**Background**

A firm that places laboratory instruments on rental contracts needs an automated urine chemistry analyzer: a benchtop machine that takes open tubes of urine, wets one reagent strip for each sample and reads its pads by colour. Units move between hospital laboratories, are run by changing staff, and are splashed and wiped with disinfectant daily.

**Goals**

- Take 100 tubes in one load and process at least 200 an hour unattended.
- Read every pad 60 s after wetting, within 5 s.
- Work on tubes holding only 3 ml, and leave at least 2 ml for microscopy.
- Take 100 strips by the handful, handles all one way but either face up.
- Identify each tube by its barcode.
- Hold 200 used strips in a container that staff can empty.
- Let staff remove and wash the parts that carry wet strips without tools.
- Let a technician reach pumps and electronics without disturbing the measuring parts.

**Constraints**

- Tubes: 16 x 105 mm, round bottom, 1 mm wall. Strips: 5 x 120 mm, 0.7 to 1.0 mm thick, with eleven 5 mm pads spread over 80 mm.
- Footprint at most 720 mm wide and 670 mm deep when closed. Wall cupboards hang 750 mm above the bench; opened covers must stay below them.
- At most 65 kg, lifted by two people.
- 230 V mains by a standard appliance lead, at most 200 W.
- Wash water and liquid waste in the laboratory's own bottles.
- IEC 61010-1. Drives behind a cover stop when it is opened.
- 300 units a year.
- The maker is an instrument builder with assembly, machining, sheet-metal and plastics printing shops, and regular suppliers of castings, mouldings, stampings, extrusions, springs, glass, coatings, cable looms and circuit boards.

The designer's answer:

**What fifteen seconds must contain**

Two hundred samples an hour allow 18 s each. I choose a 15 s cycle, which gives 240 an hour and makes the one-minute wait exactly four cycles. If strips advance one place per cycle, the reader stands four places after the dosing point.

Dipping the strip is the obvious way to wet it, but 3 ml stands only about 22 mm deep in a 14 mm bore and the pads span 80 mm. So a probe draws sample and doses each pad. One 0.5 ml syringe stroke leaves 2.5 ml.

**A hundred tubes in front of a small body**

A single ring of 100 tubes at 20 mm pitch has a diameter of 2000/π = 637 mm. It fills the footprint, and a batch cannot be lifted off together. I use racks of ten, 24.9 mm wide, on a low tray. Ten stand side by side from a central lane to the right and leave to the left. In the lane a hook draws the rack into the body in 20 mm steps.

**One plane for tube, strip and wash**

Racks pass under a 6.35 mm aluminium datum plate and strips travel above it. The probe reaches the tube through a slot. Tube, dosed strip and wash well all lie at x = -10 mm, so the head needs only a 250 mm traverse and a 165 mm lift; a third head axis would add mass and cables for nothing.

The 1.6 mm steel probe is free over 166 mm and buckles at π²EI/4L², about 5 N. It therefore rides up 8 mm against a spring of 1.6 to about 2.7 N, and a slotted switch stops the lift after 2 mm.

**One strip, right side up**

A fluted acetal drum takes strips from the pile. A flute 0.8 mm deep plus a wiper gap of 0.4 mm passes 1.2 mm: one strip of 1.0 mm, but not two of 0.7 mm. Two sensors see which face is up. A slotted rotor then turns the short or the long way to the same exit, so every strip lands pads up.

**Walking strips for a minute**

A conveyor belt would carry urine round its pulleys and could not be washed at a sink. A comb instead lifts the strips over a bed of eight seats. Its cranks have 12.5 mm throw and it rises 5 mm above the seats, so it carries strips over a chord of 2√(12.5² - 7.5²) = 20 mm, one seat. The seats' 45 degree flanks centre a strip that lands up to 2.2 mm off. Dosing is at the third seat and reading at the seventh.

**What the ten axes need and have**

All are steppers without encoders, homed on optical sensors. Most are 42 mm motors of 0.26 N m.

- Feed and discharge: ten full racks weigh 25 N; at friction 0.3 they need 7.5 N of the rated 20 N. On a 6.37 mm pulley radius a stalled motor gives at most 41 N, which matters because hands reach this tray.
- Index: one rack needs under 1 N of 20 N.
- Traverse: about 0.9 kg at 5 m/s² needs 4.5 N of 20 N, on a 12 mm ball guide.
- Scan: its small optical block needs less, on a 9 mm guide.
- Lift: 0.16 kg needs about 3 N of 15 N. At 200 mm/s its 8 mm lead screw turns at 1500 rpm, where a stepper is weak; the 15 N must be confirmed from its torque curve.
- Syringe: 50 N on a 2 mm lead takes 0.016 N m before friction.
- Drum: 0.5 N m gives 20 N at the rim, against a pile weighing about 0.8 N.
- Turner: a 22 g rotor on a 28 mm motor rated 0.03 N m here.
- Comb: 0.3 kg at 12.5 mm needs 0.04 N m of 0.39 N m. It overhangs its crank pins, so these carry two-row bearings.

**A cabinet that two people carry**

A 2.66 mm steel base pan, 1.9 mm uprights and a 1.52 mm bulkhead form the frame; 1.21 mm side covers hang on it. A moulded shell would need tools over 600 mm long for 300 sets a year. Each side has a notch with an aluminium bar above the fingers. At 65 kg each bar takes 320 N: 320 x 123/4 over a section modulus of 326 mm³ is 30 MPa. The fourfold load that IEC 61010-1 asks of handles makes it 121 MPa, below the 6061-T6 bar's yield of at least 240 MPa; the bar's two M4 screws, loaded off centre, are still to be calculated.

The front hood gives access to the strips. Swung right over the top it would reach about 900 mm. It stops after 90 degrees, 659 mm high, held by two 60 N gas springs at a 60 mm lever: 7.2 N m against an estimated 5.3 N m.

**Processes for three hundred a year**

Most sheet parts are laser-cut and folded, then zinc plated or powder coated; decks and pawls under the tubes are stainless. Module plates are laser-cut 6.35 mm 6061, with feet milled where height matters. Most modules sit on one dowel in a hole and one in a 4.5 mm slot, so the dowels' distance may vary. Fences, hood rails, shroud and guide plate are cut from extrusions with constant sections. Shafts, cranks and rotors are turned, and the bed is milled from acetal. Only racks and bezel are injection moulded in ABS; the racks' hook grooves lean 3 degrees so that they release. Waste bin and drip tray are thermoformed PP with flared walls. Belt clips are printed in PA12.

Motors, guides, belts, bearings, pumps, valve, syringe, computer, display and supply are bought.

**Wires, water and guards**

The motion and power boards sit behind the bulkhead, above the hoses, and leads pass it in grommets. Only the small photometer and level boards ride on reader and head. The head's leads and hose run in a cable chain of 28 mm bend radius. One pump brings water through valve and probe; another drains the wash well. The switches of hood, service door and waste drawer form one loop, which cuts the motors' supply through a relay and a transistor in series, while the logic stays on. Each earth wire has its own stud.

**Putting it together and getting back in**

The base gets its index drive, front wall and uprights, then the finished tray. Comb drive, feeder, reader and gantry are built on the datum plate, which is lowered in whole. Bulkhead, hood, looms and covers follow.

Bed, comb and drip tray pull straight out behind a door held by two knobs. Pumps are reached through a window behind the lower right cover, the main boards behind the rear panel. Mains and hoses stay on a separate lower panel.

**Verdict on each target**

- 100 tubes: met. Each unit comes with ten racks, as five would hold only 50 tubes. Side by side they take 250 of the 263 mm between the lane and the deck's end. The right fence runs on to x = 6 mm, beside the lane; one that began at x = 33 mm, as far out as the left fence, would miss the first rack by 13.5 mm.
- 200 an hour: to be tested. Full-speed moves take 1.65 s in the tube, 1.7 s across, 1.0 s at the wash and 3.0 s at the syringe, leaving 7.7 s for acceleration, eleven pads, rinsing and, at every tenth tube, the rack change.
- 60 s within 5 s: to be tested. Four cycles give 60 s, but the scan must follow the order and pace of dosing.
- 3 ml in, 2 ml left: met, 2.5 ml.
- 100 loose strips: room is met, as they fill 500 mm² of a hopper section of over 3000 mm²; feeding is to be tested on real strips. An empty flute is noticed, a double strip is not: the chute still needs a sensor for that.
- Barcodes: to be tested. Labels must face the slots in the rack's right side.
- 200 used strips: to be tested. The bin holds about 1.8 litres, but strips heap at its right end.
- Washing without tools: met, with the drives at their home positions.
- Service access: met for pumps, computer and main boards. The supply's screws enter from the bulkhead's front, under the datum plate; reaching them through the window behind the lower left cover is to be tested. Changing the photometer or level board means working on reader or head. That misses the target for these two, which have to sit at the optics and the probe: does the buyer accept it, with a check of the measurement after each change?
- Footprint: met, about 647 x 605 of 720 x 670 mm, over the drawer's front and the rear float-switch socket. The drawer needs another 222 mm on the left when open.
- Under 750 mm: met, 659 mm with the hood open.
- 65 kg: not shown yet. I aim at 54 kg; my tally is nearer 59 kg, only 9% under the limit, so all masses must be summed before release and a unit is to be weighed.
- 200 W: 6.7 A x 24 V = 161 W leaves 39 W for supply losses; to be measured.
- Outside bottles: met by two rear couplings and a float-switch socket.
- Drives stop when a cover is opened: met for hood, service door and waste drawer, whose switches are in series. If the drawer's switch only reported to a motion board, a fault in the software could leave drives running above a hand. The price is that pulling the drawer breaks off a run.
- IEC 61010-1: guards and earthing are provided; to be tested. A welded reed contact would go unnoticed, and the service switch bridges the guard loop. The loop needs a check of each contact, and the switch a place that only a tool opens.
- 300 a year: the processes chosen suit it; the shops' hours per unit are still to be added up.
- Splashes and disinfectant: open. The tray has drains, but motors and optical switches lie under its slotted decks and need shields; coatings, ABS and pane are to be tested with the disinfectants.

The pane and bezel suit one common display size. The bought module must be measured before the bezel's mould is cut.

design.py (build123d, millimetres) builds the pieces and their assembly, and ends with product, the parts list, where each made piece names the folder of its shop programs. Its other words: bodies: what moves as one, the first standing still; joins: how the copies of a body hold; joints: a tree, each at 0 in the pose drawn; stops: copies that meet at the end of a range; loops: pins that close a linkage; couples: gears, screws, belts and cables; springs: their two ends; cables: drawn only; order: each copy with the way it comes from, and how far; show: about six seconds of the product at work; carries: the load of its use; yearly: how many are made in a year; spec: the ratings, loads, sizes and flows of such a product; drives: what moves each axis; tools: tool points with their payload. Part 1 of 5:

FILE: design.py
"""Automated urine chemistry analyzer: ten stepper axes in a folded steel cabinet."""

import math
from collections import defaultdict
from contextlib import contextmanager

from build123d import *


# ---------------------------------------------------------------- stock and holes
COVER_T, WALL_T, FRAME_T, HEAVY_T = 1.21, 1.52, 1.9, 2.66  # sheet gauges
FLOOR_T, PLATE_T, BLOCK_T = 3.04, 6.35, 9.53  # aluminium plate
COVER_R = 2  # inside radius of the covers' bends
M25, M3, M4, M5, M6 = 2.5, 3, 4, 5, 6  # tapped holes, drawn at the major diameter
FREE25, FREE3, FREE4 = 2.9, 3.4, 4.5  # clearance holes
SINK3, SINK4 = 6.9, 9.2  # countersinks for ISO 10642 M3 and M4
CLINCH3, CLINCH4 = 4.2, 5.4  # holes for self-clinching nuts and standoffs
EDGE_TAP = 10  # depth of tapped holes in a plate's edge

# ---------------------------------------------------------------- cabinet
HALF_W, REAR, SKIRT, SEAM, TOP = 322.5, 363, 30, 210, 590
NOSE_Y, NOSE_Z = -72, 267  # knee of the upper side covers
PILLAR_W, NOSE_W, TOP_LIP, REAR_LIP, GAP = 26.5, 10.5, 8, 24, 0.3  # returns of the side covers, and the seams
INNER = 314.18  # inner faces of the uprights
OUTER = INNER + FRAME_T
FRONT = COVER_T  # face of the front wall
BACK = REAR - COVER_T  # the rear flanges, which carry the side covers and, between these, the rear panel
BASE_Z, BASE_RIM = 32, 54
BASE_TOP = BASE_Z + HEAVY_T
DATUM_Z, DATUM_HALF, DATUM_Y = 208, 311, (6, 301)
DATUM = DATUM_Z + PLATE_T
BULKHEAD_Y, FLANGE = 304, 22
NOTCH_Y, NOTCH_Z, NOTCH_X = (45, 150), 55, 285  # lifting notch
BAR_X, BAR_Y, BAR_SCREWS = 290, (28, 167), [(36, 49), (159, 49)]  # the bar over each notch, which the fingers lift by
SERVICE_WINDOWS = {"upper": ((40, 270), (290, 530)), "right": ((40, 270), (75, 178)), "left": ((195, 285), (75, 178))}  # in the uprights, behind the covers
DATUM_POSTS, DATUM_POST_D = [(-50, 14), (34, 50)], 10  # carry the middle of the datum plate
PILLAR_SCREWS = [(s * 303, z) for s in (-1, 1) for z in (72, 95)]
COVER_SCREWS = {"lower": [(306, 75), (306, 185)], "upper": [(306, 240), (306, 400), (306, 560)]}
PANEL_SCREWS, INLET_PANEL_SCREWS = ([(s * 291, z) for s in (-1, 1) for z in heights] for heights in ((160, 480), (60, 105)))
RIM_SCREWS_X, REAR_FLANGE = (-150, 150), 32
PANEL_SEAM, PANEL_RETURN, PANEL_RETURN_X = 122, 12, (-270, 140)  # the rear panel comes off above the fixed inlet panel
COVER_STUD, COVER_GAP = (-20, 430), HALF_W - COVER_T - OUTER  # holds the front of an upper cover from inside
RIM_SCREW_Z, TOP_SCREW_Z, TOP_FRONT = 46, 577, -52
SIDE_SCREWS = {  # y, z of the screws through each upright
    "base": [(18, 46), (190, 46), (335, 46)],
    "front wall": [(15, 170), (15, 194)],
    "ledge": [(60, 193), (260, 193)],
    "apron": [(15, 232), (15, 252)],
    "bulkhead": [(317, 100), (317, 320), (317, 540)],
    "top": [(-25, 577), (150, 577), (280, 577)],
}
LEDGE_Y, LEDGE_SCREWS = (40, 280), [(300, 70), (300, 250)]
FEET, TRAY_FEET = [(s * 230, y) for s in (-1, 1) for y in (70, 325)], [(s * 200, -62) for s in (-1, 1)]
BUTTON_AT, BUTTON_D = (280, 145), 19  # power button on top

# ---------------------------------------------------------------- tray and racks
TRAY_HALF, TRAY_Y, TRAY_RIM, TRAY_SIDE, TRAY_KNEE = 291, -235, 100, 116, 14
TRAY_IN = TRAY_HALF - PLATE_T
TONGUE_Y, TONGUE_SCREWS, TONGUE_PINS = 34, [(x, 22) for x in (-265, -110, 110, 265)], [(-190, 22), (190, 22)]
TRAY_FRONT_SCREWS, TRAY_SIDE_SCREWS, TRAY_TIE_Z = (-255, -85, 85, 255), (-205, -115, -25), 104
TRAY_CORNER_Z, DRAINS, DRAIN = 92, [(x, y) for x in (-150, 150) for y in (-195, -38)], (60, 6)  # the corner screws
DECK_POST = 50
DECK_Z = BASE_Z + DECK_POST
DECK = DECK_Z + HEAVY_T
LANE, LANE_PLATE, FENCE_W = -10, (-32, 31), 18
FENCE_X, FENCE_Y, FENCE_H, FENCE_FOOT, FENCE_SLOPE = (33, 284), -19, 8, 2, 60
FENCE_LANE = 6  # the right fence runs on to here, to guide the first rack
FENCE_LEAD, FENCE_NOTCH, FENCE_PITCH, FENCE_NOTCHES = (12, 3.2), 3.2, 7, 32
MOUTH_W, MOUTH_LOW_W, MOUTH_STEP, MOUTH_TOP = 29, 39, 153, 214  # the stepped opening for the racks
MOUTH_SLOT = (-80, -46), (90, 96)  # over the left fence
GUIDE_W, GUIDE_Z, GUIDE_SCREWS, GUIDE_IN, GUIDE_HOLE = 16, (89, 135), (99, 125), 16.3, 28
TRAY_CABLE_HOLE, TRAY_GROMMET, PIN_D, STOP_D = (100, 68), (14, 19), 4, 3
RACK_L, RACK_W, RACK_H, RACK_FOOT, RACK_WALL, RACK_LEAD = 208, 24.9, 65, 11, 2, 0.8
RACK_NOSE, CODE_SLOT = (1.6, 2.4), (9, 25)  # the foot's corners; width and lower end of the barcode slots on the right side
RACK_Y, RACK_X, RACK_PITCH, RACKS, LOADING_X, OUTPUT_X = -124, 7, 25, 10, 240, -240
TUBE_D, TUBE_L, TUBE_PITCH, TUBES = 16, 105, 20, 10  # standard round-bottom urine tube
GROOVE_Y, GROOVE_W, GROOVE_H = 93, 8.9, 5.5  # across the rack's foot; over 1.7 a side wider than the hook's top, as the rack has that play along it
GROOVE_DRAFT, RACK_FILLET, RACK_CORNER = 3, 1, 1.6  # the mould's halves shut on the groove's flanks; the radii in the floors and upright corners of its hollows
LANE_EYE = (LANE - RACK_W / 2, -203)  # stops the feed when the first rack stands in the lane
DECK_STOP_X, DECK_STOPS, DECK_STOP = 266, (-200, -29), (14, 12, 60)  # lugs at the loading deck's end: width, length and slope
DECK_POSTS = {"left": [(-257, -9), (-60, -9), (-275, -218), (-60, -218), (-279, RACK_Y)],
              "right": [(257, -9), (60, -9), (275, -218), (60, -218), (279, RACK_Y)],
              "lane": [(16, -40), (-24, -9), (16, -205), (-24, -218)]}

# ---------------------------------------------------------------- drive parts, all
MOTOR = {17: dict(side=42.3, length=34, pitch=31, thread=M3, deep=4.5, shaft=24, corner=4.5),  # NEMA 17 and NEMA 11 faces
         11: dict(side=28, length=32, pitch=23, thread=M25, deep=3, shaft=20, corner=2.5)}
PILOT_D, PILOT_HOLE, SHAFT_D, SHAFT_FLAT = 22, 22.2, 5, 2
# a rail is given as its middle, its length and the holes that take screws
RAIL = {9: dict(w=9, h=6.5, pitch=20, sink=3.5, top=10, gap=2, wide=20, long=28.9, along=10, across=15, deep=3),  # MGN9C and MGN12C
        12: dict(w=12, h=8, pitch=25, sink=4.5, top=13, gap=3, wide=27, long=34.7, along=15, across=20, deep=3.5)}
BELT_PITCH, BELT_W, BELT_BACK, BELT_LAND, BELT_TOOTH = 2, 6, 0.376, 0.254, 0.7  # GT2
PULLEY_L, PULLEY_HUB, PULLEY_MID, PULLEY_TEETH = 16, 7, 11.5, 20
PITCH_R = PULLEY_TEETH * BELT_PITCH / (2 * math.pi)
IDLER_W, IDLER_D, IDLER_SLOT = 9, 18, 9
CLIP_L, CLIP_H, CLIP_MID, CLIP_HOLES = 28, 8, 5, [(-11, 0), (11, 0)]
CLIP_SEAT, MOTOR_SLIDE = 5.4, 3
SWITCH_HOLES, SWITCH_FOOT, FLAG_EDGE = [(-9.5, 0), (9.5, 0)], 3, 16
EYE_D, EYE_L = M5, 18  # threaded reflective sensor
NUT_D, NUT_FLANGE, NUT_BARREL, NUT_L, NUT_CIRCLE, SCREW_D = 22, 3.5, 10.2, 15, 16, 8  # Tr8 flange nut

# rack drives A1, A2, A3: x along the guide from the carriage's first place, y up, z out of the rib
RIB_X, RIB_AXIS, RIB_TOP, RIB_FOOT, RIB_OFF = (-52, 293), 23, 21.5, 26, 19
RIB_SCREWS = [(x, 16) for x in (-20, 120, 260)]
RACK_AXIS = dict(name="Rack", size=9, rail=(127.5, 285, (0, 3, 6, 10)), motor=(-30, 0), idler=(284, 0), belt=RAIL[9]["top"] + HEAVY_T + CLIP_MID, switch=(12, -15.5), plate=FRAME_T, socket=0)
RACK_TRAVEL, INDEX_TRAVEL = 250, 230
FEED_SWITCH = (250, -15.5)  # the feed homes outward, the way in which its pawls fold under the racks
RIB_START, BAR_AHEAD, BAR_W, BAR_TOP = -16, 26, 20, 80.6
PAWL_LINES, PAWL_Z, PAWL_TIP, PAWL_PIN, PAWL_FOLD, PAWL_SLOT = (-54, 66), 71, (-8, 17.7), 9, 28, 4.5
FEED_AT, DISCHARGE_AT = 242.5, 250
OVERTRAVEL, RIB_NOTCH = 5, (140, 156)  # lets the discharge pawls rise inside a rack's foot; the cables' way under a rib
INDEX_Y, INDEX_AT, HOOK_W, HOOK_H, HOOK_SLOT = 302, 250, 5, 4, 5.5
TUNNEL_W, TUNNEL_Y, TUNNEL_LEDGE, TUNNEL_SCREWS, TUNNEL_WINDOW = 27, (6, 216), 10.75, [(26, -70), (26, 70)], (93, 154, 14, 84)
TUNNEL_EYE = (73, 120)
SAMPLE_Y, WASH_Y = 16, 266

# head A4, A5 and syringe A10
GANTRY_X, GANTRY_Z, GANTRY_BEAM, GANTRY_LEG, GANTRY_SCREWS, GANTRY_PIN = -56, 415, ((-68, 301), (389, 472)), 250, (257, 294), 270
HEAD_FLAG, HEAD_FLAG_SCREWS, PIN_DEEP = ((-52, -24), (-20, 0)), [(-28, -5), (-28, -14)], 6
GUSSET_Y, GUSSET, GUSSET_TIP, GUSSET_FEET, GUSSET_SCREWS = 280, (55, 170), 10, (15, 45), (40, 155)
POST_Y, POST_COLUMN, POST_ARM, POST_KNEE, POST_FEET, POST_PIN, POST_SCREWS = 7, (78, 132), (175, 226), 32, (88, 122), 105, (183, 218)  # from the gantry's back and from the datum plate
CHAIN_X, CHAIN_Z, CHAIN_R, CHAIN_D, CHAIN_END, CHAIN_HOLES = -77, 476, 28, 14, (22, 20, 14), [(0, -5), (0, 5)]  # cable chain, 10 x 15 inside
CHAIN_FIXED, TROUGH_Y, TROUGH_SCREWS, ARM_W, ARM_SCREWS = 145, (-12, 280), [(y, 463) for y in (20, 134, 250)], 24, [(12, -5), (12, 6)]
HEAD_AXIS = dict(name="Head", size=12, rail=(119, 300, (2, 5, 8, 11)), motor=(-46, 33), idler=(290, 33), belt=8, switch=(-46, -19.5), plate=PLATE_T, socket=180)
HEAD_TRAVEL, LIFT_TRAVEL, SYRINGE_TRAVEL = WASH_Y - SAMPLE_Y, 165, 30
HEAD_CARRIAGE = -22  # carriage in front of the probe
SHELF_Z, LIFT_RAIL, LIFT_AT = 493.5, (108.5, 200, (2, 5, 9)), 26.5  # lead screw slides: x from the shelf along the guide, y across, z out of the plate
LEAD_AT, TOOL_H, SLIDE_Y, LEAD_SWITCH = (-26, 22), 26.65, (-48, 14), (24, 15.5)
BUFFER_D, BUFFER_L, BUFFER_STUD, BUFFER_Y, HEAD_OVERRUN = 12, 20, 6, 8, 1.5  # the slide plate's edges meet a buffer pin this far beyond each end of the traverse
HEAD_STOPS = [(end + edge + side * (HEAD_OVERRUN + BUFFER_D / 2), BUFFER_Y) for side, end, edge in zip((-1, 1), (SAMPLE_Y, WASH_Y), SLIDE_Y)]
SHELF_SCREWS, NUT_BLOCK, NUT_BLOCK_Y, NUT_BLOCK_H = (-41, -11), 24, (-39, 11), 27.5
LEVEL_BOARD, LEVEL_HOLES, LEVEL_POST = (26, 34), [(6, -17), (6, -34)], 5
LEVEL_AT, LIFT_STOP, SLIDE_L = (0, -25.5), (211.5, 0), 217
HOLDER_HEAD, HOLDER_HEAD_D, HOLDER_L, HOLDER_GROOVE, HOLDER_FLAT, CLIP_T, CRASH_TRAVEL = 4, 9, 48, 5, (2.2, 4.3), 0.7, 8  # the flat: from the axis, and its length
CRASH_SWITCH, CRASH_BLADE, CRASH_LEAD, CRASH_W, CRASH_L, CRASH_PLAY = (19, 15.5), (9, 16), 1.5, 12, 35, 0.2
SPRING_WIRE, SPRING_D, SPRING_COILS, SPRING_FREE, SPRING_FITTED = 0.45, 7.4, 8, 32, 20
HOLDER_D, PROBE_D, PROBE_BORE, PROBE_L, PROBE_LOW = 6, 1.6, 0.8, 232, 99.7
SYRINGE_AT, SYRINGE_RAIL, SYRINGE_POSE, SYRINGE_L = (245, 275), (45, 75, (0, 1, 3)), 57, 190
VALVE_X, VALVE_SIZE, VALVE_HOLES = 165, (26, 30, 38), [(0, -10.5), (0, 10.5)]
SYRINGE_SCREWS, PLUNGER_L = [(20, -42), (110, 13), (175, -42)], 94
WELL_D, WELL_FLANGE, WELL_TOP, WELL_L, WELL_SCREWS = 26, 44, 16, 88, [(0, -17.5), (0, 17.5)]
WELL_CUP, WELL_BORE, WELL_OFFSET, WASH_LIFT = (22, 10), (6.5, 60), 7.5, 100
WELL_AT = (LANE, WASH_Y + WELL_OFFSET)

# strip path A6 to A9
STRIP_L, STRIP_Y, STEP, SEATS, FIRST_SEAT, READ_X = 120, 105, 20, 8, 30, -90  # strips 5 wide and 1 thick over the pads
BED_X, BED_Y, BED_T, BED_POST, SEAT_W, SEAT_DEEP = (-116, 54), (6, 168), 10, 30, 5.4, 2
BED_Z = DATUM + BED_POST
SEAT_Z = BED_Z + BED_T - SEAT_DEEP
BED_EAR, TILE_Y, TILE_D, TILE_T, STRIP_T, SEAT_Y = (4, 76), 36, 8, 2, 1, (38.5, 43)
# The bed is a tray that pulls straight out through the service door. It slides on a rail at the right and on two pins at the left, until its slot ends on the post's peg.
BED_HANDLE, BED_GRIP, BED_WEDGE, BED_GATE = -33, ((-80, -40), (12, 34)), (38, 44), (61.5, 256.5)  # the gate is its way through feeder and apron
BED_POST_AT, BED_POST_D, PEG_D, PEG_H, PEG_SLOT, PEG_FLARE = (-40, 159), 9, 5, 6, 5.1, (6, 2)
BED_RAIL_X, BED_RAIL_SCREWS, BED_PLAY, LEDGE_PINS, LEDGE_PIN_L = (47.3, 60), (20, 87, 154), 0.4, (12, 34), 16
DETENT_Y, DETENT_DEEP, DETENT_ANGLE, DETENT_AHEAD, DETENT_L, DETENT_BALL = 45, 1.5, 30, 1.3, 14, 3.5  # a spring plunger on the notch's rear flank holds it in, and against the reader's leg
GUIDE_X, GUIDE_FLARE, GUIDE_GAP, GUIDE_HOLES = (-26, 14), (16, 4.5), STRIP_L + 1, [(-20, 9), (-2, 9)]
BLADE_Y, BLADE_X, BLADE_SLOT, BLADE_PITCH, ARM_TAPS, ARM_PINS, ARM_DROP = 137.65, (-116, 26), 5, 66.5, (-96, -74), (-104, -66), 7
COMB_LOW, COMB_FOOT, COMB_TAB, COMB_MAGNETS = 215.6, (-106, -64), ((-59, -47), 12, 216.1), [(-85, 85), (-85, 122)]
COMB_ARM_END, COMB_ARM_Z, NEST_DEEP, NEST_WALL, NEST_PLAY, NEST_SILL, NEST_FLARE, NEST_R = 56, (209.5, 226), 2.5, 3.5, 0.2, 1, 2.5, 2.4
BLADES = (BLADE_Y - WALL_T, BLADE_Y - WALL_T - BLADE_PITCH)  # front faces
CRANK_X, CRANK_Z, THROW, LIFT, CRANK_D, CRANK_T = (-135, -55), 241, 12.5, 5, 36, 7
COMB_WALL_Y, COMB_WALL_X, COMB_WALL_TOP, COMB_WALL_SCREWS, COMB_BELT = (194, 236), (-218, -40), 266, (-205, -95), 100
COMB_WALL_PINS, CRANK_MARK, CRANK_FLAT = (-110, -190), (13, 6), 3.5
DROP_WINDOW, DRIP_TRAY, DRIP_TAB = ((-168, -48), (42, 188)), ((-35, 13), (44, 152), 4.5), 20
SPINDLE_D, BEARING_D, BEARING_W, BEARING_LIP = 8, 16, 5, 1  # F688 ball bearings
PIN_BEARING_D, PIN_BEARING_W, PIN_SHIM = 14, 7, 0.5  # two-row ball bearings 30/5 on the crank pins hold the overhung comb level
FEEDER_X, FEEDER_TOP, FEEDER_GAP, FEEDER_SCREWS, FEEDER_PINS = (16, 192), 400, 129, (72, 172), (84, 160)
DRUM_AT, DRUM_D, DRUM_L, FLUTES, DRUM_BELT, DRUM_MOTOR_ANGLE, DRUM_EYE, DRUM_SET = (70, 312), 50, 126, 4, 140, -45, 17, 15
FLUTE_W, FLUTE_DEEP, DRUM_GAP = 5.4, 0.8, 0.3  # flute and wiper's gap together, 1.2, pass one strip of 0.7 to 1, and not two
WIPER_T, WIPER_FREE, WIPER_HELD, WIPER_GAP = 1.5, 3, 9, 0.4  # the gap is set on a feeler gauge
WIPER_BAR_H, WIPER_SCREWS, WIPER_WALL = 28, [(x, 20) for x in (-48, 0, 48)], 5
TURNER_AT, TURNER_D, TURNER_SLOT, TURNER_FLARE, TURNER_EXIT, JOURNAL_D = (44, 266), 12, 2.5, 0.6, 38, 12
TURNER_POST, TURNER_POSTS, TURNER_SET, TURNER_NOSE, FLAG_OUT, FLAG_PIN = 20, [(-19, 0), (19, 0)], 7, 16, 11.5, 20
SHROUD_T, SHROUD_ENTRY, GUIDE_BACK, GUIDE_LOW, GUIDE_TIP, FACE_EYES = 8, 120, 57, 257.2, (292, 205), [(-9.4, 275.5), (9.4, 275.5)]
HOPPER_LIP, HOPPER_SLOPE, HOPPER_L, HOPPER_HOLES = 25, 33, 114, [(30, 8), (98, 8)]
BAFFLE_EDGE, BAFFLE_SLOPE, BAFFLE_L, BAFFLE_HOLES = (17, 48), 95, 55, [(25, 8), (42, 8)]  # its edge's height over the drum, and its angle round it
LID_X, LID_PEGS, DESICCANT_X = (62, 192), (72, 180), 135
BRIDGE_Z, BRIDGE_BEAM, BRIDGE_LEGS, BRIDGE_SCREWS, BRIDGE_PINS = 294, ((-2, 298), (272, 344)), ((6, 40), 268), (12, 34, 275, 291), (23, 283)
SCAN_AXIS = dict(name="Scan", size=9, rail=(96, 155, (2, 4, 7)), motor=(196, 26), idler=(10, 26), belt=5, switch=(38, 41.5), plate=PLATE_T, socket=180)
SCAN_TRAVEL, OPTIC_SIZE, OPTIC_Z, OPTIC_SCREWS, OPTIC_BOARD_SCREWS = 120, (32, 28, 16), 265, (-10, 10), [(-12, 0), (12, 0)]
BRIDGE_X = READ_X - OPTIC_SIZE[0] / 2 - HEAVY_T - RAIL[9]["top"]
LED_AT, PHOTO_BOARD, OPTIC_SCREW_Z = [(x, y) for x in (-9, 9) for y in (-9, 9)], (32, 42), 4.5

# ---------------------------------------------------------------- hood, apron and drawer
HOOD_HALF, HOOD_Y, HOOD_LEAN, HOOD_L, HOOD_OPEN, PANE_T, TRIM_TOP, TRIM_LOW = 311, -81, 10, 328, 90, 4, 6, 10
HOOD_IN = HOOD_HALF - PLATE_T
HINGE, HINGE_R, HINGE_D, BUSH_D = (-62, 581), 9, 6, 8
HOOD_SCREWS = [(-74, 581), (-127, 274), (-79, 273)]  # cheeks to rails
STAY_HOOD, STAY_FRAME, STAY_STROKE, STAY_RISE, STAY_STUD, STAY_SCREWS = (-56, 519), (-39, 345), 90, 9, 6, (-14, 14)
BEZEL, BEZEL_AT, SCREEN = (240, 150, 9), (176, -161), (172, 130)  # the window frees the 170.4 x 127.8 of an 8.4 inch 800 x 600 panel
DISPLAY, DISPLAY_FLANGE, TOUCH_GLASS = (203, 142.5), (234, 156), (182, 138)
DISPLAY_T, DISPLAY_PLAY, BEZEL_SCREWS = 8.4, 1.5, [(x, y) for x in (-110, 110) for y in (-55, 55)]
DOOR_X, DOOR_Z, DOOR_T, KNOBS, KNOB_D, KNOB_L = (-290, 198), (210.5, 262), 3, [(-246, 228), (118, 228)], 28, 48
KNOB_STUD, KNOB_TAP = 7, 11
DOOR_SCREWS, MOUTH_ARCH = [(-150, 249), (-30, 249)], 32
DOOR_STRIP, DOOR_REED, DOOR_WINDOW, GUIDE_GATE = ((-213, -23), (244, 254)), (-212, 13), (-224, 96), ((-35, 20), 260.5)
REED_X, REED_HOLES = -200, [(-9, 0), (9, 0)]
MAGNET_OFFSET = 6  # a pole that faces a reed's middle leaves it open, so each disc magnet stands this far along its reed
CABLE_CLIPS, CABLE_Z, CLIP_BORE, CLIP_REACH = (-30, 60, 160, 260), 276, 4, 7  # hold the hood and door switches' leads on the left upright
DRAWER_Y, DRAWER_Z, GRIP_Y, GRIP_Z = (15, 180), (56, 154), (51, 135), (110, 132)
DRAWER_END, DRAWER_IN, DRAWER_TOP, DRAWER_SIDE, DRAWER_TRAVEL = -40, (22, 175), 148, 40, 222
DRAWER_EAR, DRAWER_HEEL, DRAWER_PLAY = (14, 10, 25), (45, 7), (0.4, 1.1)  # ears: root, length, angle; the sides' fall ahead of them; play aside and under the lips
RUNNER_X, RUNNER_SCREWS, RUNNER_FOOT, RUNNER_LIP = (-311, -44), (-85, 85), 220, 6.5
BIN_X, BIN_H, BIN_T = (-310, -102), 74, 1.2
CATCH_AT, CATCH_HOLES = (DRAWER_END, sum(DRAWER_IN) / 2), [(7.4, -17.5), (7.4, 17.5)]
DRAWER_STOP = (DRAWER_TRAVEL - BAR_X + 2.75, CATCH_AT[1])  # the head of a cap screw meets the lifting bar
MAGNET, DRAWER_REED, DRAWER_MAGNET_Z = (6, 3), (DRAWER_END + 10, 152), 68

# ---------------------------------------------------------------- electrics and fluidics, all
SUPPLY_AT, SUPPLY, SUPPLY_HOLES = (-120, 170), (215, 115, 30), [(x, y) for x in (-75, 75) for y in (-25, 25)]
BOARD_T, BOARD_POST = 1.6, 10
MOTION_BOARD, MOTION_AT, MOTION_HOLES = (170, 130), [(-182, 452), (110, 452)], [(x, y) for x in (-80, 0, 80) for y in (-60, 60)]
POWER_BOARD, POWER_AT, POWER_HOLES = (120, 90), (-150, 290), [(x, y) for x in (-55, 55) for y in (-40, 40)]
MOTION_PLUGS = {"motor": [(28 * k, -49) for k in range(-2, 3)], "sensor": [(14 * k - 63, 51) for k in range(10)], "bus": [(13, 31), (29, 31)], "link": [(45, 31), (59, 31)],
                "output": [(74, 14 - 12 * k) for k in range(3)], "supply": [(-74, -10)], "logic": [(-74, 28)]}
POWER_PLUGS = {"supply": (44, -28), "motors 1": (14, 35), "motors 2": (0, 35), "computer": (-16, 35), "fan": (-30, 35), "hood": (30, 35), "door": (42, 35), "drawer": (-44, 35), "logic 1": (-50, 20), "logic 2": (-50, 8)}
PHOTO_PLUG, LEVEL_PLUG, LEVEL_TERMINAL, SUPPLY_POLES = (0, 15), (-7, -3), (0, 13), 3.96
PC_PLUGS = {"supply": -55, "link": -30, "display": 0, "button": 30, "reader": 55}
GROMMETS, GROMMET_D, GROMMET_HOLE = {"left": (-185, 365), "head": (CHAIN_X, CHAIN_Z + 7), "right": (130, 365), "low": (165, 110), "wet": (255, 102), "hood": (270, 545)}, 22, 28
EARTH_STUDS = {name: (-272, 160 + 25 * k) for k, name in enumerate(("inlet", "inlet panel", "rear panel", "supply"))}  # each earth wire has a stud of its own
PANEL_EARTH, INLET_EARTH, INLET_AT, INLET_CUT, INLET_HOLES = (-245, 250), (-210, 75), (-255, 87), (27.5, 47.5), [(-20, 0), (20, 0)]
FAN_AT, FAN_S, FAN_T, FAN_PITCH = (215, 300), 80, 25, 71.5
PC_AT, PC_SIZE, PC_PORTS, PC_HOLES, PC_EAR = (75, 230), (150, 105, 35), (126, 26), [(x, y) for x in (-68, 68) for y in (-59, 59)], 2
COUPLINGS, COUPLING_D = [(210, 95), (185, 95)], 11
FLOAT_AT, FLOAT_D = (255, 75), 12  # GX12 socket for the float switches of the water and waste bottles
PUMPS, PUMP_HOLES = [(150, 200), (230, 200)], [(-21, 0), (21, 0)]
READER_AT, READER_SIZE, READER_HOLES = (115, 24), (40, 34, 46), [(-12, 0), (12, 0)]
LOW = (Align.CENTER, Align.CENTER, Align.MIN)

# ---------------------------------------------------------------- fits
BEARING_SEAT, PIN_BEARING_SEAT, STOP_SEAT, PIN_SEAT, FLAG_SEAT = 15.99, 13.99, 2.97, 3.97, 2.95  # press fits
SPINDLE_R, DRUM_BORE, TILE_SEAT = SPINDLE_D / 2 - 0.005, SPINDLE_D + 0.1, TILE_D - 0.1
PAWL_BORE, JOURNAL_BORE = PIN_D + 0.2, JOURNAL_D  # running fits; a pawl is loose enough to shed what is spilt on it
DOWEL_FIT, LEAD_IN = STOP_D + 0.02, 0.8  # slip fit over a dowel; what a chamfer adds to a seat's diameter
DOWEL_SLOT = (4.5, STOP_D + 0.05)  # length and width, for the second dowel of a pair


# ================================================================ drawing helpers
def front_plane(y):
    """Sketch coordinates x, z; the normal points to the front."""
    return Plane.XZ.offset(-y)


def top_plane(z):
    return Plane.XY.offset(z)


def side_plane(x):
    """Sketch coordinates y, z; the normal points to the right."""
    return Plane.YZ.offset(x)


def facing(origin, normal):
    """A plane for a single hole."""
    return Plane(origin, z_dir=normal)


def grid(dx, dy, centre=(0, 0)):
    return [(centre[0] + sx * dx / 2, centre[1] + sy * dy / 2) for sx in (-1, 1) for sy in (-1, 1)]


def moved(points, by):
    return [(x + by[0], y + by[1]) for x, y in points]


def polar(centre, radius, angle):
    return centre[0] + radius * math.cos(math.radians(angle)), centre[1] + radius * math.sin(math.radians(angle))


def outline(points, radius=0):
    """A polygon, its corners rounded by their third number or by radius."""
    with BuildSketch() as shape:
        with BuildLine():
            Polyline(*[p[:2] for p in points], close=True)
        make_face()
        for p in points:
            if r := p[2] if len(p) > 2 else radius:
                fillet(shape.vertices().sort_by_distance((p[0], p[1], 0))[0], r)
    face = shape.sketch.face()
    return face if face.normal_at().Z > 0 else -face


def panel(xs, ys, radius=0):
    return outline(corners(xs, ys), radius)


def folded(points, t, radius=None):
    """Section of a folded sheet: one face runs through the points, the metal lies on their left."""
    radius, path = radius or t, [Vector(p) for p in points]
    runs = [(b - a).normalized() for a, b in zip(path, path[1:])]
    near, far = [], []
    for p, a, b in zip(path, [runs[0], *runs], [*runs, runs[-1]]):
        turn = a.cross(b).Z
        q = p + Vector(-a.Y - b.Y, a.X + b.X) * (t / (1 + a.dot(b)))
        near.append((p.X, p.Y, 0 if abs(turn) < 1e-6 else radius + t * (turn > 0)))
        far.append((q.X, q.Y, 0 if abs(turn) < 1e-6 else radius + t * (turn < 0)))
    return outline(near + far[::-1])


def slab(face, plane, amount, mode=Mode.ADD, taper=0):
    """Extrudes a sketch from a plane into the part that is being built."""
    extrude(plane * face, amount=abs(amount), dir=plane.z_dir * math.copysign(1, amount), mode=mode, taper=taper)


def pan(plane, corners, returns, t, radius=None):
    """A flat behind the plane, anticlockwise through the corners, with a return folded back from some edges.
    returns: for each edge 0, a height, or (height, from, to) measured from the edge's first corner."""
    radius = radius or t
    points, bend = [Vector(c) for c in corners], radius + t
    runs = [(b - a).normalized() for a, b in zip(points, points[1:] + points[:1])]
    inset = [p + (runs[k] * (bend * bool(returns[k - 1])) - runs[k - 1] * (bend * bool(returns[k]))) / runs[k - 1].cross(runs[k]).Z for k, p in enumerate(points)]
    slab(outline([(p.X, p.Y) for p in inset]), plane, -t)
    for k, edge in enumerate(returns):
        if not edge:
            continue
        after = (k + 1) % len(points)
        height, *span = edge if isinstance(edge, tuple) else (edge, *((inset[i] - points[k]).dot(runs[k]) for i in (k, after)))
        across = Plane(plane.location * Plane(points[k], x_dir=Vector(-runs[k].Y, runs[k].X), z_dir=runs[k]).location)
        slab(folded([(bend + 1, 0), (0, 0), (0, -height)], t, radius), across.offset(span[0]), span[1] - span[0])
        for other, end, side in ((k - 1, span[0], -1), (after, span[1], 1)):  # two full returns close their corner
            if returns[other] and not isinstance(returns[other], tuple) and not isinstance(edge, tuple):
                slab(panel((0, t), (-height, -bend)), across.offset(end), side * (radius - 0.2) * math.tan(math.radians(runs[k].get_angle(runs[other])) / 2))


def corners(xs, ys):
    return [(xs[0], ys[0]), (xs[1], ys[0]), (xs[1], ys[1]), (xs[0], ys[1])]


def block(xs, ys, zs, mode=Mode.ADD):
    with Locations(tuple((a + b) / 2 for a, b in (xs, ys, zs))):
        Box(*(abs(b - a) for a, b in (xs, ys, zs)), mode=mode)


def holes(plane, points, d, depth=20, sink=0):
    """Holes that enter at a plane, against its normal."""
    with Locations(*[plane.location * Pos(*p) for p in points]):
        CounterSinkHole(d / 2, sink / 2, depth, 90) if sink else Hole(d / 2, depth)


def slots(plane, points, length, width, depth=10, angle=0):
    with BuildSketch() as shape:
        with Locations(*points):
            SlotOverall(length, width, rotation=angle)
    slab(shape.sketch, plane, -depth, Mode.SUBTRACT)


def window(plane, xs, ys, radius=2, depth=10):
    slab(panel(xs, ys, radius), plane, -depth, Mode.SUBTRACT)


def about(middle, width):
    return middle - width / 2, middle + width / 2


def turned(points, mode=Mode.ADD):
    """Revolves a profile of radius and height about z."""
    revolve(Plane.XZ * outline(points), Axis.Z, mode=mode)


def rail_screws(size, rail):
    """Places along a guide rail of the holes that take a screw."""
    pitch, (middle, length, used) = RAIL[size]["pitch"], rail
    return [(middle + (k - (length - 10) // pitch / 2) * pitch, 0) for k in used]


def carriage_holes(size, centre=(0, 0)):
    return grid(RAIL[size]["along"], RAIL[size]["across"], centre)


def motor_holes(size, centre=(0, 0)):
    return grid(MOTOR[size]["pitch"], MOTOR[size]["pitch"], centre)


def motor_seat(plane, centre, size=17):
    holes(plane, [centre], PILOT_HOLE, PLATE_T)
    holes(plane, motor_holes(size, centre), FREE3 if size == 17 else FREE25, PLATE_T)


def sliding_seat(plane, centre, angle):
    """The motor slides along the slots to tension its belt."""
    for points, width in (([centre], PILOT_HOLE), (motor_holes(17, centre), FREE4)):
        slots(plane, points, width + MOTOR_SLIDE, width, PLATE_T, angle)


def belt_axis_holes(plane, axis):
    """Seats of motor, rail, idler and home switch; the idler's slot tensions the belt."""
    motor_seat(plane, axis["motor"])
    holes(plane, rail_screws(axis["size"], axis["rail"]) + moved(SWITCH_HOLES, axis["switch"]), M3, axis["plate"])
    slots(plane, [axis["idler"]], IDLER_SLOT, FREE4, axis["plate"])


def belt_centres(teeth, small, large):
    """Distance between two pulleys for an endless belt."""
    r1, r2 = (n * BELT_PITCH / (2 * math.pi) for n in (small, large))
    b = teeth * BELT_PITCH - math.pi * (r1 + r2)
    return (b + math.sqrt(b * b - 8 * (r2 - r1) ** 2)) / 4


# ================================================================ bought parts, modelled simply
SCREW_HEADS = {"Cap screw": ("ISO4762", {3: (5.5, 3, 2.5), 4: (7, 4, 3), 5: (8.5, 5, 4)}),
               "Button screw": ("ISO7380", {2.5: (4.7, 1.4, 1.5), 3: (5.7, 1.65, 2), 4: (7.6, 2.2, 2.5)}),
               "Black screw": ("ISO7380", {3: (5.7, 1.65, 2)}),
               "Countersunk screw": ("ISO10642", {3: (6.72, 1.86, 2), 4: (8.96, 2.48, 2.5)}),
               "Set screw": ("ISO4026", {3: (3, 0, 1.5), 4: (4, 0, 2)})}


def socket(z, across, depth):
    with BuildSketch() as key:
        RegularPolygon(across / 2, 6, major_radius=False)
    slab(key.sketch, top_plane(z), -depth, Mode.SUBTRACT)


def make_screw(kind, d, length):
    head, high, key = SCREW_HEADS[kind][1][d]
    tip = [(0, -length), (0.38 * d, -length), (d / 2, 0.12 * d - length)]
    top = {"Cap screw": [(d / 2, 0), (head / 2, 0), (head / 2, 0.9 * high), (0.45 * head, high), (0, high)],
           "Countersunk screw": [(d / 2, -high), (head / 2, 0), (0, 0)],
           "Set screw": [(d / 2, 0), (0, 0)]}.get(kind, [(d / 2, 0), (head / 2, 0), (head / 2, 0.25), (0.4 * head, 0.65 * high), (0.25 * head, high), (0, high)])
    with BuildPart() as screw:
        turned(tip + top)
        socket(top[-1][1], key, 0.4 * d)
    return screw.part


def make_insert():
    with BuildPart() as insert:
        turned([(M3 / 2, 0), (INSERT[0] / 2, 0), (INSERT[0] / 2, -INSERT[1]), (M3 / 2, -INSERT[1])])
    return insert.part


def make_clinch_nut(thread, shank, across, height):
    with BuildPart() as nut:
        turned([(thread / 2, -0.9), (shank / 2, -0.9), (shank / 2, 0), (across / 2, 0), (across / 2, height), (thread / 2, height)])
    return nut.part


def make_shoulder_screw(d, shoulder, thread, length, head):
    with BuildPart() as screw:
        turned([(0, -length), (thread / 2, -length), (thread / 2, 0), (d / 2 - 0.02, 0), (d / 2 - 0.02, shoulder), (head / 2, shoulder), (head / 2, shoulder + 3), (0, shoulder + 3)])
        socket(shoulder + 3, d / 2, 2)
    return screw.part


def make_ring(inside, outside, height):
    with BuildPart() as ring:
        Cylinder(outside / 2, height, align=LOW)
        if inside:
            Cylinder(inside / 2, height, align=LOW, mode=Mode.SUBTRACT)
    return ring.part


def make_hexagon(thread, across, height, stud=0):
    """A nut or a standoff; with a stud, a male-female standoff."""
    with BuildPart() as post:
        with BuildSketch():
            RegularPolygon(across / 2, 6, major_radius=False)
        extrude(amount=height)
        holes(top_plane(height), [(0, 0)], thread, min(height, EDGE_TAP))
        if stud:
            turned([(0, 0), (thread / 2, 0), (thread / 2, -stud), (0, -stud)])
        else:
            holes(Plane.YX, [(0, 0)], thread, min(height, EDGE_TAP))
    return post.part


def make_motor(size):
    m = MOTOR[size]
    with BuildPart() as case:
        block(*[(-m["side"] / 2, m["side"] / 2)] * 2, (-m["length"], 0))
        chamfer(case.edges().filter_by(Axis.Z), m["corner"])
        Cylinder(PILOT_D / 2, 2, align=LOW)
        holes(top_plane(2), [(0, 0)], SCREW_D + 0.1, 22)
        holes(Plane.XY, motor_holes(size), m["thread"], m["deep"])
        block((-8, 8), (m["side"] / 2, m["side"] / 2 + 0.6), (2 - m["length"], 8 - m["length"]))  # keyed socket
        block((-6.5, 6.5), (m["side"] / 2 - 4, m["side"]), (3 - m["length"], 7 - m["length"]), Mode.SUBTRACT)
    return case.part


def make_motor_shaft(length):
    with BuildPart() as shaft:
        turned([(0, -19.9), (SCREW_D / 2, -19.9), (SCREW_D / 2, 1), (SHAFT_D / 2, 1), (SHAFT_D / 2, length - 0.3), (SHAFT_D / 2 - 0.3, length), (0, length)])
        block((SHAFT_FLAT, SHAFT_D), (-SHAFT_D, SHAFT_D), (length - 17, length), Mode.SUBTRACT)
    return shaft.part


def make_lead_screw(length):
    with BuildPart() as screw:
        turned([(0, -19.9), (SCREW_D / 2, -19.9), (SCREW_D / 2, length - 1), (SCREW_D / 2 - 1, length), (0, length)])
    return screw.part


NUT_HOLES = [polar((0, 0), NUT_CIRCLE / 2, a) for a in (45, 135, 225, 315)]


def make_lead_nut():
    with BuildPart() as nut:
        turned([(SCREW_D / 2, NUT_FLANGE - NUT_L), (NUT_BARREL / 2, NUT_FLANGE - NUT_L), (NUT_BARREL / 2, 0), (NUT_D / 2, 0), (NUT_D / 2, NUT_FLANGE), (SCREW_D / 2, NUT_FLANGE)])
        holes(top_plane(NUT_FLANGE), NUT_HOLES, FREE3, NUT_FLANGE)
    return nut.part


def rail_section(size, play=0):
    w, h = RAIL[size]["w"] / 2 + play, RAIL[size]["h"]
    half = [(w, -play), (w, 0.45 * h), (w - 0.8, 0.58 * h), (w - 0.8, 0.68 * h), (w, 0.8 * h), (w, h + play)]
    return outline(half + [(-y, z) for y, z in half[::-1]])


def make_rail(size, length):
    r = RAIL[size]
    with BuildPart() as rail:
        slab(rail_section(size), side_plane(-length / 2), length)
        with Locations((0, 0, r["h"])):
            with GridLocations(r["pitch"], 1, int((length - 10) // r["pitch"]) + 1, 1):
                CounterBoreHole(1.75, 3, r["sink"])
    return rail.part


def make_carriage(size):
    r = RAIL[size]
    with BuildPart() as carriage:
        block((5 - r["long"] / 2, r["long"] / 2 - 5), (-r["wide"] / 2, r["wide"] / 2), (r["gap"], r["top"]))
        block((-r["long"] / 2, r["long"] / 2), (0.3 - r["wide"] / 2, r["wide"] / 2 - 0.3), (r["gap"], r["top"] - 0.4))  # end caps
        slab(rail_section(size, 0.05), side_plane(-r["long"]), 2 * r["long"], Mode.SUBTRACT)
        holes(top_plane(r["top"]), carriage_holes(size), M3, r["deep"])
    return carriage.part


def pulley_rim(teeth):
    """The toothed section of a GT2 pulley."""
    r = teeth * BELT_PITCH / (2 * math.pi) - BELT_LAND
    return outline([polar((0, 0), r - deep, (k * BELT_PITCH + u) * 360 / (teeth * BELT_PITCH)) for k in range(teeth) for u, deep in ((-0.7, 0), (-0.45, 0.75), (0.45, 0.75), (0.7, 0))])


def pulley_hub(teeth, bore):
    return 16 if bore == SHAFT_D else 18 if teeth == PULLEY_TEETH else 20


def make_pulley(teeth, bore):
    flange = teeth * BELT_PITCH / (2 * math.pi) + 1.65
    with BuildPart() as pulley:
        Cylinder(pulley_hub(teeth, bore) / 2, PULLEY_HUB, align=LOW)
        with Locations((0, 0, PULLEY_HUB), (0, 0, PULLEY_L - 1)):
            Cylinder(flange, 1, align=LOW)
        slab(pulley_rim(teeth), top_plane(PULLEY_HUB + 1), PULLEY_L - PULLEY_HUB - 2)
        holes(top_plane(PULLEY_L), [(0, 0)], bore + 0.02, PULLEY_L)
        holes(side_plane(10), [(0, PULLEY_HUB / 2)], M3, 10)
    return pulley.part


def make_idler():
    with BuildPart() as idler:
        with Locations((0, 0, 0.2), (0, 0, IDLER_W - 1)):
            Cylinder(IDLER_D / 2, 0.8, align=LOW)
        slab(pulley_rim(PULLEY_TEETH), top_plane(1), IDLER_W - 2)
        holes(top_plane(IDLER_W), [(0, 0)], 7.26, IDLER_W)
    return idler.part


def make_belt(centres, large, small=PULLEY_TEETH):
    """A belt round the small pulley at the origin and the large one on x."""
    with BuildPart() as belt:
        for out, mode in ((BELT_BACK, Mode.ADD), (-BELT_LAND, Mode.SUBTRACT)):
            r1, r2 = (n * BELT_PITCH / (2 * math.pi) + out for n in (small, large))
            angle = math.degrees(math.acos((r1 - r2) / centres))
            a, b, c, d = polar((0, 0), r1, angle), polar((centres, 0), r2, angle), polar((centres, 0), r2, -angle), polar((0, 0), r1, -angle)
            with BuildSketch(top_plane(-BELT_W / 2)):
                with BuildLine():
                    Line(b, a)
                    ThreePointArc(a, (-r1, 0), d)
                    Line(d, c)
                    ThreePointArc(c, (centres + r2, 0), b)
                make_face()
            extrude(amount=BELT_W, dir=(0, 0, 1), mode=mode)
    return belt.part


def make_bearing_outer(bore, d, width, flanged):
    """Outer ring with shields; z = 0 is the outer face of the flange."""
    with BuildPart() as ring:
        Cylinder(d / 2, width, align=LOW)
        if flanged:
            Cylinder(d / 2 + 1, BEARING_LIP, align=LOW)
        Cylinder(bore / 2 + 1.53, width, align=LOW, mode=Mode.SUBTRACT)
        with Locations((0, 0, 0), (0, 0, width)):
            Cylinder(d / 2 - 1, 0.6, mode=Mode.SUBTRACT)
    return ring.part


def make_home_switch():
    """Slotted optical switch; the slot is 5 wide and opens toward +y."""
    with BuildPart() as switch:
        block((-12.7, 12.7), (-3.5, 3.5), (0, SWITCH_FOOT))
        block((-4, 4), (-3.5, 3.5), (0, 18))
        block((-5, 5), (-1.5, 4), (9, 14), Mode.SUBTRACT)
        holes(top_plane(SWITCH_FOOT), SWITCH_HOLES, FREE3)
    return switch.part


def make_eye():
    """Threaded reflective sensor; its lens is at z = 0 and looks toward -z."""
    with BuildPart() as eye:
        turned([(0, 0.3), (1.5, 0.3), (1.5, 0), (EYE_D / 2, 0), (EYE_D / 2, EYE_L), (0, EYE_L)])
    return eye.part


def make_foot():
    with BuildPart() as foot:
        turned([(0, 0), (19, 0), (20, 1), (20, 7), (8, 13), (M6 / 2, 13), (M6 / 2, 42), (0, 42)])
    return foot.part


def make_buffer_pin():
    """A steel pin with a collar at z = 0, in a bonded polyurethane sleeve."""
    with BuildPart() as pin:
        turned([(0, -BUFFER_STUD), (M5 / 2 - 0.5, -BUFFER_STUD), (M5 / 2, 0.5 - BUFFER_STUD), (M5 / 2, 0), (BUFFER_D / 2, 0), (BUFFER_D / 2, BUFFER_L, 1), (0, BUFFER_L)])
        socket(BUFFER_L, 3, 3)
    return pin.part


def make_tube():
    with BuildPart() as tube:
        for r, mode in ((TUBE_D / 2, Mode.ADD), (TUBE_D / 2 - 1, Mode.SUBTRACT)):
            with BuildSketch(Plane.XZ):
                with BuildLine():
                    CenterArc((0, TUBE_D / 2), r, -90, 90)
                    Polyline((r, TUBE_D / 2), (r, TUBE_L), (0, TUBE_L), (0, TUBE_D / 2 - r))
                make_face()
            revolve(axis=Axis.Z, mode=mode)
    return tube.part


def make_stay_stud():
    with BuildPart() as stud:
        turned([(0, -STAY_STUD), (M6 / 2, -STAY_STUD), (M6 / 2, 0), (4.5, 0), (4.5, 2), (2, 2), (2, STAY_RISE), (0, STAY_RISE)])
        with Locations((0, 0, STAY_RISE)):
            Sphere(4)
    return stud.part


def make_stay_half(diameter, length, bore):
    """Tube or rod of the gas spring along x, with its ball socket at the origin."""
    with BuildPart() as half:
        Sphere(6.5)
        for d, start, end, mode in ((8, 4, 16, Mode.ADD), (diameter, 16, length, Mode.ADD), (bore, 16, length, Mode.SUBTRACT)):
            if d:
                with Locations(Pos((start + end) / 2, 0, 0) * Rot(0, 90, 0)):
                    Cylinder(d / 2, end - start, mode=mode)
        Sphere(4.03, mode=Mode.SUBTRACT)
        holes(Plane.YX.offset(7), [(0, 0)], 6, 7)
    return half.part


def make_display():
    """Open-frame chassis; z = 0 lies on the back of the pane."""
    with BuildPart() as chassis:
        slab(panel(*(about(0, side) for side in DISPLAY_FLANGE), 4), Plane.XY, -1.5)
        Box(*DISPLAY, DISPLAY_T, align=LOW)
        block((-70, 70), (-45, 45), (-14, 0))
        block((-12, 12), (39, 45), (-11, -5), Mode.SUBTRACT)  # keyed socket
        holes(Plane.XY, BEZEL_SCREWS, FREE3)
    return chassis.part


def make_screen():
    with BuildPart() as glass:
        Box(*TOUCH_GLASS, 2, align=LOW)
    return glass.part


def make_reed():
    with BuildPart() as case:
        slab(panel((-14, 14), (-5, 5), 1), Plane.XY, 6)
        holes(top_plane(6), REED_HOLES, FREE3)
    return case.part


def make_drawer_catch():
    """Magnetic catch 46 x 14; its poles face -x at x = 0, and its slots set them to the drawer."""
    with BuildPart() as catch:
        slab(panel((0.8, 14), (-23, 23), 3), Plane.XY, 3)
        block((0.8, 14), (-12, 12), (0, 13))
        with Locations((0, 0, 2.75), (0, 0, 10.25)):
            Box(2, 20, 1.5, align=(Align.MIN, Align.CENTER, Align.CENTER))
        slots(top_plane(3), CATCH_HOLES, 6, 3.5)
    return catch.part


def make_button():
    with BuildPart() as button:
        turned([(0, -30), (BUTTON_D / 2, -30), (BUTTON_D / 2, 0), (11, 0), (11, 2.5), (9, 4), (7.4, 4), (7.2, 6), (0, 6)])
    return button.part

def make_supply():
    length, width, height = SUPPLY
    with BuildPart() as supply:
        Box(*SUPPLY, align=LOW)
        block((length / 2 - 17, length / 2), (-width / 2 + 2, width / 2), (14, height), Mode.SUBTRACT)
        with Locations((length / 2 - 8, 0, 14)):
            with GridLocations(1, 9.5, 1, 9):
                Cylinder(3, 2.5, align=LOW)  # terminal screws
        with Locations((-10, 0, height)):
            with GridLocations(12, 1, 14, 1):
                Box(4, 90, 2, mode=Mode.SUBTRACT)  # vents
        holes(Plane.YX, [(y, x) for x, y in SUPPLY_HOLES], M4, 5)
    return supply.part


def make_inlet():
    """C14 inlet with switch and fuse drawer; z = 0 lies on the panel's outside."""
    with BuildPart() as inlet:
        slab(outline([(-15.5, -25.7), (15.5, -25.7), (25, -4), (25, 4), (15.5, 25.7), (-15.5, 25.7), (-25, 4), (-25, -4)], 2), Plane.XY, 2)
        slab(panel((-13.5, 13.5), (-23.5, 23.5), 2), Plane.XY, -24)
        slab(outline([(-12, -21.5), (12, -21.5), (12, -10), (7.5, -5.5), (-7.5, -5.5), (-12, -10)]), top_plane(2), -17, Mode.SUBTRACT)
        for x, y in ((-7, -15.5), (7, -15.5), (0, -11.5)):
            block((x - 1, x + 1), (y - 2, y + 2), (-16, -2))  # pins
            block((x - 0.4, x + 0.4), (y - 2.4, y + 2.4), (-32, -23))  # tabs
        block((-11, 11), (-3, 3.5), (1, 2), Mode.SUBTRACT)
        block((-10, 10), (7.5, 20.5), (0.5, 2), Mode.SUBTRACT)
        holes(top_plane(2), INLET_HOLES, FREE3)
    return inlet.part


def make_fan():
    with BuildPart() as fan:
        slab(panel(*[(-FAN_S / 2, FAN_S / 2)] * 2, 4), Plane.XY, FAN_T)
        holes(top_plane(FAN_T), [(0, 0)], FAN_S - 3.6, FAN_T)
        Cylinder(17.5, FAN_T - 2, align=LOW)
        with PolarLocations(27, 4, 45):
            Box(24, 3, 3, align=LOW)
        with PolarLocations(26, 7):
            with Locations(Pos(0, 0, 13) * Rot(35, 0, 0)):
                Box(20, 20, 1)
        holes(Plane.YX, grid(FAN_PITCH, FAN_PITCH), M4, EDGE_TAP)
    return fan.part


def make_computer():
    """Its ears are screwed to the bulkhead's standoffs. The port face, below z = 0, looks through the rear panel: RS232, VGA, two USB-A, PS/2."""
    proud, back = 2.5, PC_SIZE[2]
    with BuildPart() as pc:
        Box(*PC_SIZE, align=LOW)
        block(*(about(0, side - 4) for side in PC_PORTS), (-proud, 0))
        for x in (-44, -12):
            slab(outline([(x - 8.5, 4.2), (x - 7, -4.2), (x + 7, -4.2), (x + 8.5, 4.2)], 1.5), top_plane(-proud), 6, Mode.SUBTRACT)
        for y in (-4.5, 4.5):
            block((14, 26.5), (y - 2.6, y + 2.6), (-proud, 8), Mode.SUBTRACT)
        holes(Plane.YX.offset(proud), [(0, 46)], 9.5, 8)
        with Locations((0, 0, back)):
            with GridLocations(10, 1, 12, 1):
                Box(5, PC_SIZE[1], 10, mode=Mode.SUBTRACT)  # fins
        with Locations(*[(x, PC_SIZE[1] / 2, 14) for x in PC_PLUGS.values()]):
            Box(14, 2, 7)  # keyed sockets
        for x, y in PC_HOLES:
            block(about(x, 14), about(y, 14), (back - PC_EAR, back))
        holes(top_plane(back), PC_HOLES, FREE3, PC_EAR)
    return pc.part


def make_coupling():
    with BuildPart() as coupling:
        turned([(1.2, -22), (2.2, -22), (2.2, -12), (COUPLING_D / 2, -12), (COUPLING_D / 2, 0), (9, 0), (9, 2), (4, 2), (4, -8), (1.2, -8)])
    return coupling.part


def make_float_socket():
    with BuildPart() as inlet:
        turned([(0, -14), (3, -14), (3, -9), (FLOAT_D / 2, -9), (FLOAT_D / 2, 0), (7.5, 0), (7.5, 2), (FLOAT_D / 2, 2), (FLOAT_D / 2, 7), (4.5, 7), (4.5, -2), (0, -2)])
        with Locations(*[(x, y, -2) for x, y in grid(3.6, 3.6)]):
            Cylinder(0.5, 6, align=LOW)  # pins
    return inlet.part


def make_spring_plunger():
    """Its nose is at z = 0; the spring behind the ball is left out"""
    with BuildPart() as body:
        turned([(DETENT_BALL / 2 + 0.02, 0), (M6 / 2 - 0.5, 0), (M6 / 2, 0.5), (M6 / 2, DETENT_L), (0, DETENT_L), (0, 9), (DETENT_BALL / 2 + 0.02, 9)])
        socket(DETENT_L, 3, 2.4)
    return body.part


def make_plunger_ball():
    with BuildPart() as ball:
        Sphere(DETENT_BALL / 2)
    return ball.part


def make_cable_clip():
    """Its screw is at the origin; the leads run along x."""
    with BuildPart() as clip:
        slab(panel((-4, 4), (-CLIP_REACH, 4)), Plane.XY, 2)
        with Locations(Pos(0, -CLIP_REACH, CLIP_BORE / 2 + 1) * Rot(0, 90, 0)):
            Cylinder(CLIP_BORE / 2 + 1, 8)
            Cylinder(CLIP_BORE / 2, 8, mode=Mode.SUBTRACT)
        holes(top_plane(2), [(0, 0)], FREE3)
    return clip.part


def make_clip():
    """DIN 6799 retaining washer for a groove of 5."""
    with BuildPart() as clip:
        Cylinder(5.5, CLIP_T, align=LOW)
        Cylinder(HOLDER_GROOVE / 2, CLIP_T, align=LOW, mode=Mode.SUBTRACT)
        block((0, 6), about(0, 4.1), (0, CLIP_T), Mode.SUBTRACT)
    return clip.part


def make_chain_end():
    """End bracket of the cable chain, open along y."""
    with BuildPart() as end:
        Box(*CHAIN_END, align=LOW)
        block(about(0, CHAIN_END[0] - 4), about(0, CHAIN_END[1]), (2, CHAIN_END[2]), Mode.SUBTRACT)
        holes(top_plane(2), CHAIN_HOLES, FREE3)
    return end.part


def make_grommet(bore=GROMMET_D, hole=GROMMET_HOLE, t=WALL_T):
    with BuildPart() as grommet:
        a, b = bore / 2, hole / 2
        turned([(a, -2), (b + 0.6, -2), (b + 0.6, 0), (b, 0), (b, t), (b + 3, t), (b + 3, t + 2), (a, t + 2)])
    return grommet.part


def make_pump():
    with BuildPart() as pump:
        slab(panel((-26, 26), (-12, 12), 3), Plane.XY, 3)  # rubber-faced foot
        block((-15, 15), (-15, 15), (3, 36))
        with Locations(Pos(0, -35, 20) * Rot(90, 0, 0)):
            Cylinder(13.5, 40)
        with Locations((-8, 5, 36), (8, 5, 36)):
            Cylinder(2.2, 10, align=LOW)
            Cylinder(1.2, 10, align=LOW, mode=Mode.SUBTRACT)
        holes(top_plane(3), PUMP_HOLES, FREE4)
    return pump.part


def make_valve():
    """Three-way valve: the probe's port is the common one, open to the syringe at rest and to the water pump when switched. The 1/4-28 syringe port faces -x."""
    length, width, height = VALVE_SIZE
    with BuildPart() as valve:
        Box(*VALVE_SIZE, align=LOW)
        with Locations(Pos(length / 2 + 12, 0, 20) * Rot(0, 90, 0)):
            Cylinder(9.5, 24)  # coil
        holes(facing((-length / 2, 0, TOOL_H), (-1, 0, 0)), [(0, 0)], 6.35, 7)
        for side in (-1, 1):
            holes(facing((7, side * width / 2, TOOL_H), (0, side, 0)), [(0, 0)], 3.2, 4)
        with Locations(*[(x, y, height) for x, y in VALVE_HOLES]):
            CounterBoreHole(FREE3 / 2, 3, height - 25)
    return valve.part


def make_syringe():
    """Barrel along z, its nose in the valve above z = 0."""
    with BuildPart() as barrel:
        turned([(0.5, 6), (3.175, 6), (3.175, 0), (6, 0), (6, -10), (4.5, -10), (4.5, -52), (2.32, -52), (2.32, -12), (0.5, -12)])
    return barrel.part


def make_plunger(length):
    with BuildPart() as plunger:
        turned([(0, 0), (2.3, 0), (2.3, -6), (2.28, -6), (2.28, NUT_BLOCK - length), (HOLDER_D / 2 - 0.02, NUT_BLOCK - length), (HOLDER_D / 2 - 0.02, -length), (0, -length)])
    return plunger.part


def make_barcode_reader():
    with BuildPart() as reader:
        slab(panel((-READER_SIZE[0] / 2, READER_SIZE[0] / 2), (-READER_SIZE[1] / 2, READER_SIZE[1] / 2), 2), Plane.XY, -READER_SIZE[2])
        block((-READER_SIZE[0] / 2, 1 - READER_SIZE[0] / 2), (-13, 3), (-42, -12), Mode.SUBTRACT)  # window
        holes(Plane.XY, READER_HOLES, M3, 7)
    return reader.part


def make_desiccant():
    with BuildPart() as cartridge:
        turned([(0, -22), (11, -22), (12, -21), (12, 0), (16, 0), (16, 9), (15, 10), (0, 10)])
    return cartridge.part


# ================================================================ chassis
def mirrored(points):
    return [(s * x, y) for s in (-1, 1) for x, y in points]


def side_holes(joint, d):
    """Threads or clinch nuts' holes in both side flanges, for the screws that come through the uprights."""
    for x in (INNER, HEAVY_T - INNER):
        holes(side_plane(x), SIDE_SCREWS[joint], d, HEAVY_T)


def from_below(z, points, d, depth):
    holes(Plane.YX.offset(-z), [(y, x) for x, y in points], d, depth)


RUNNERS = [Pos(sum(RUNNER_X) / 2, y + side * DRAWER_PLAY[0], BASE_TOP) * Rot(0, 0, 90 + side * 90) for y, side in zip(DRAWER_IN, (-1, 1))]
RUNNER_HOLES = [(x, 28) for x in RUNNER_SCREWS]
INDEX_RIB = Plane((LANE + RAIL[9]["top"] + HEAVY_T / 2, INDEX_Y, BASE_TOP + RIB_AXIS), x_dir=(0, -1, 0), z_dir=(-1, 0, 0)).location
FEED_RIB = Plane((RIB_START, RACK_Y - RIB_OFF - FRAME_T, BASE_Z + RIB_AXIS), x_dir=(1, 0, 0), z_dir=(0, -1, 0)).location
DISCHARGE_RIB = Pos(OVERTRAVEL, 2 * RACK_Y, 0) * Rot(0, 0, 180) * FEED_RIB


def plan(place, points):
    """Where points of a placed piece lie, seen from above."""
    return [tuple((place * Pos(*p)).position)[:2] for p in points]


def rib_feet(rib):
    return plan(rib, [(x, 0, z) for x, z in RIB_SCREWS])


RUNNER_FEET = [p for runner in RUNNERS for p in plan(runner, RUNNER_HOLES)]
DRAWER_SWITCH, DOOR_SWITCH = Pos(*DRAWER_REED, BASE_TOP + BED_POST) * Rot(0, 0, 90), Pos(*DOOR_REED, DATUM + BED_POST)
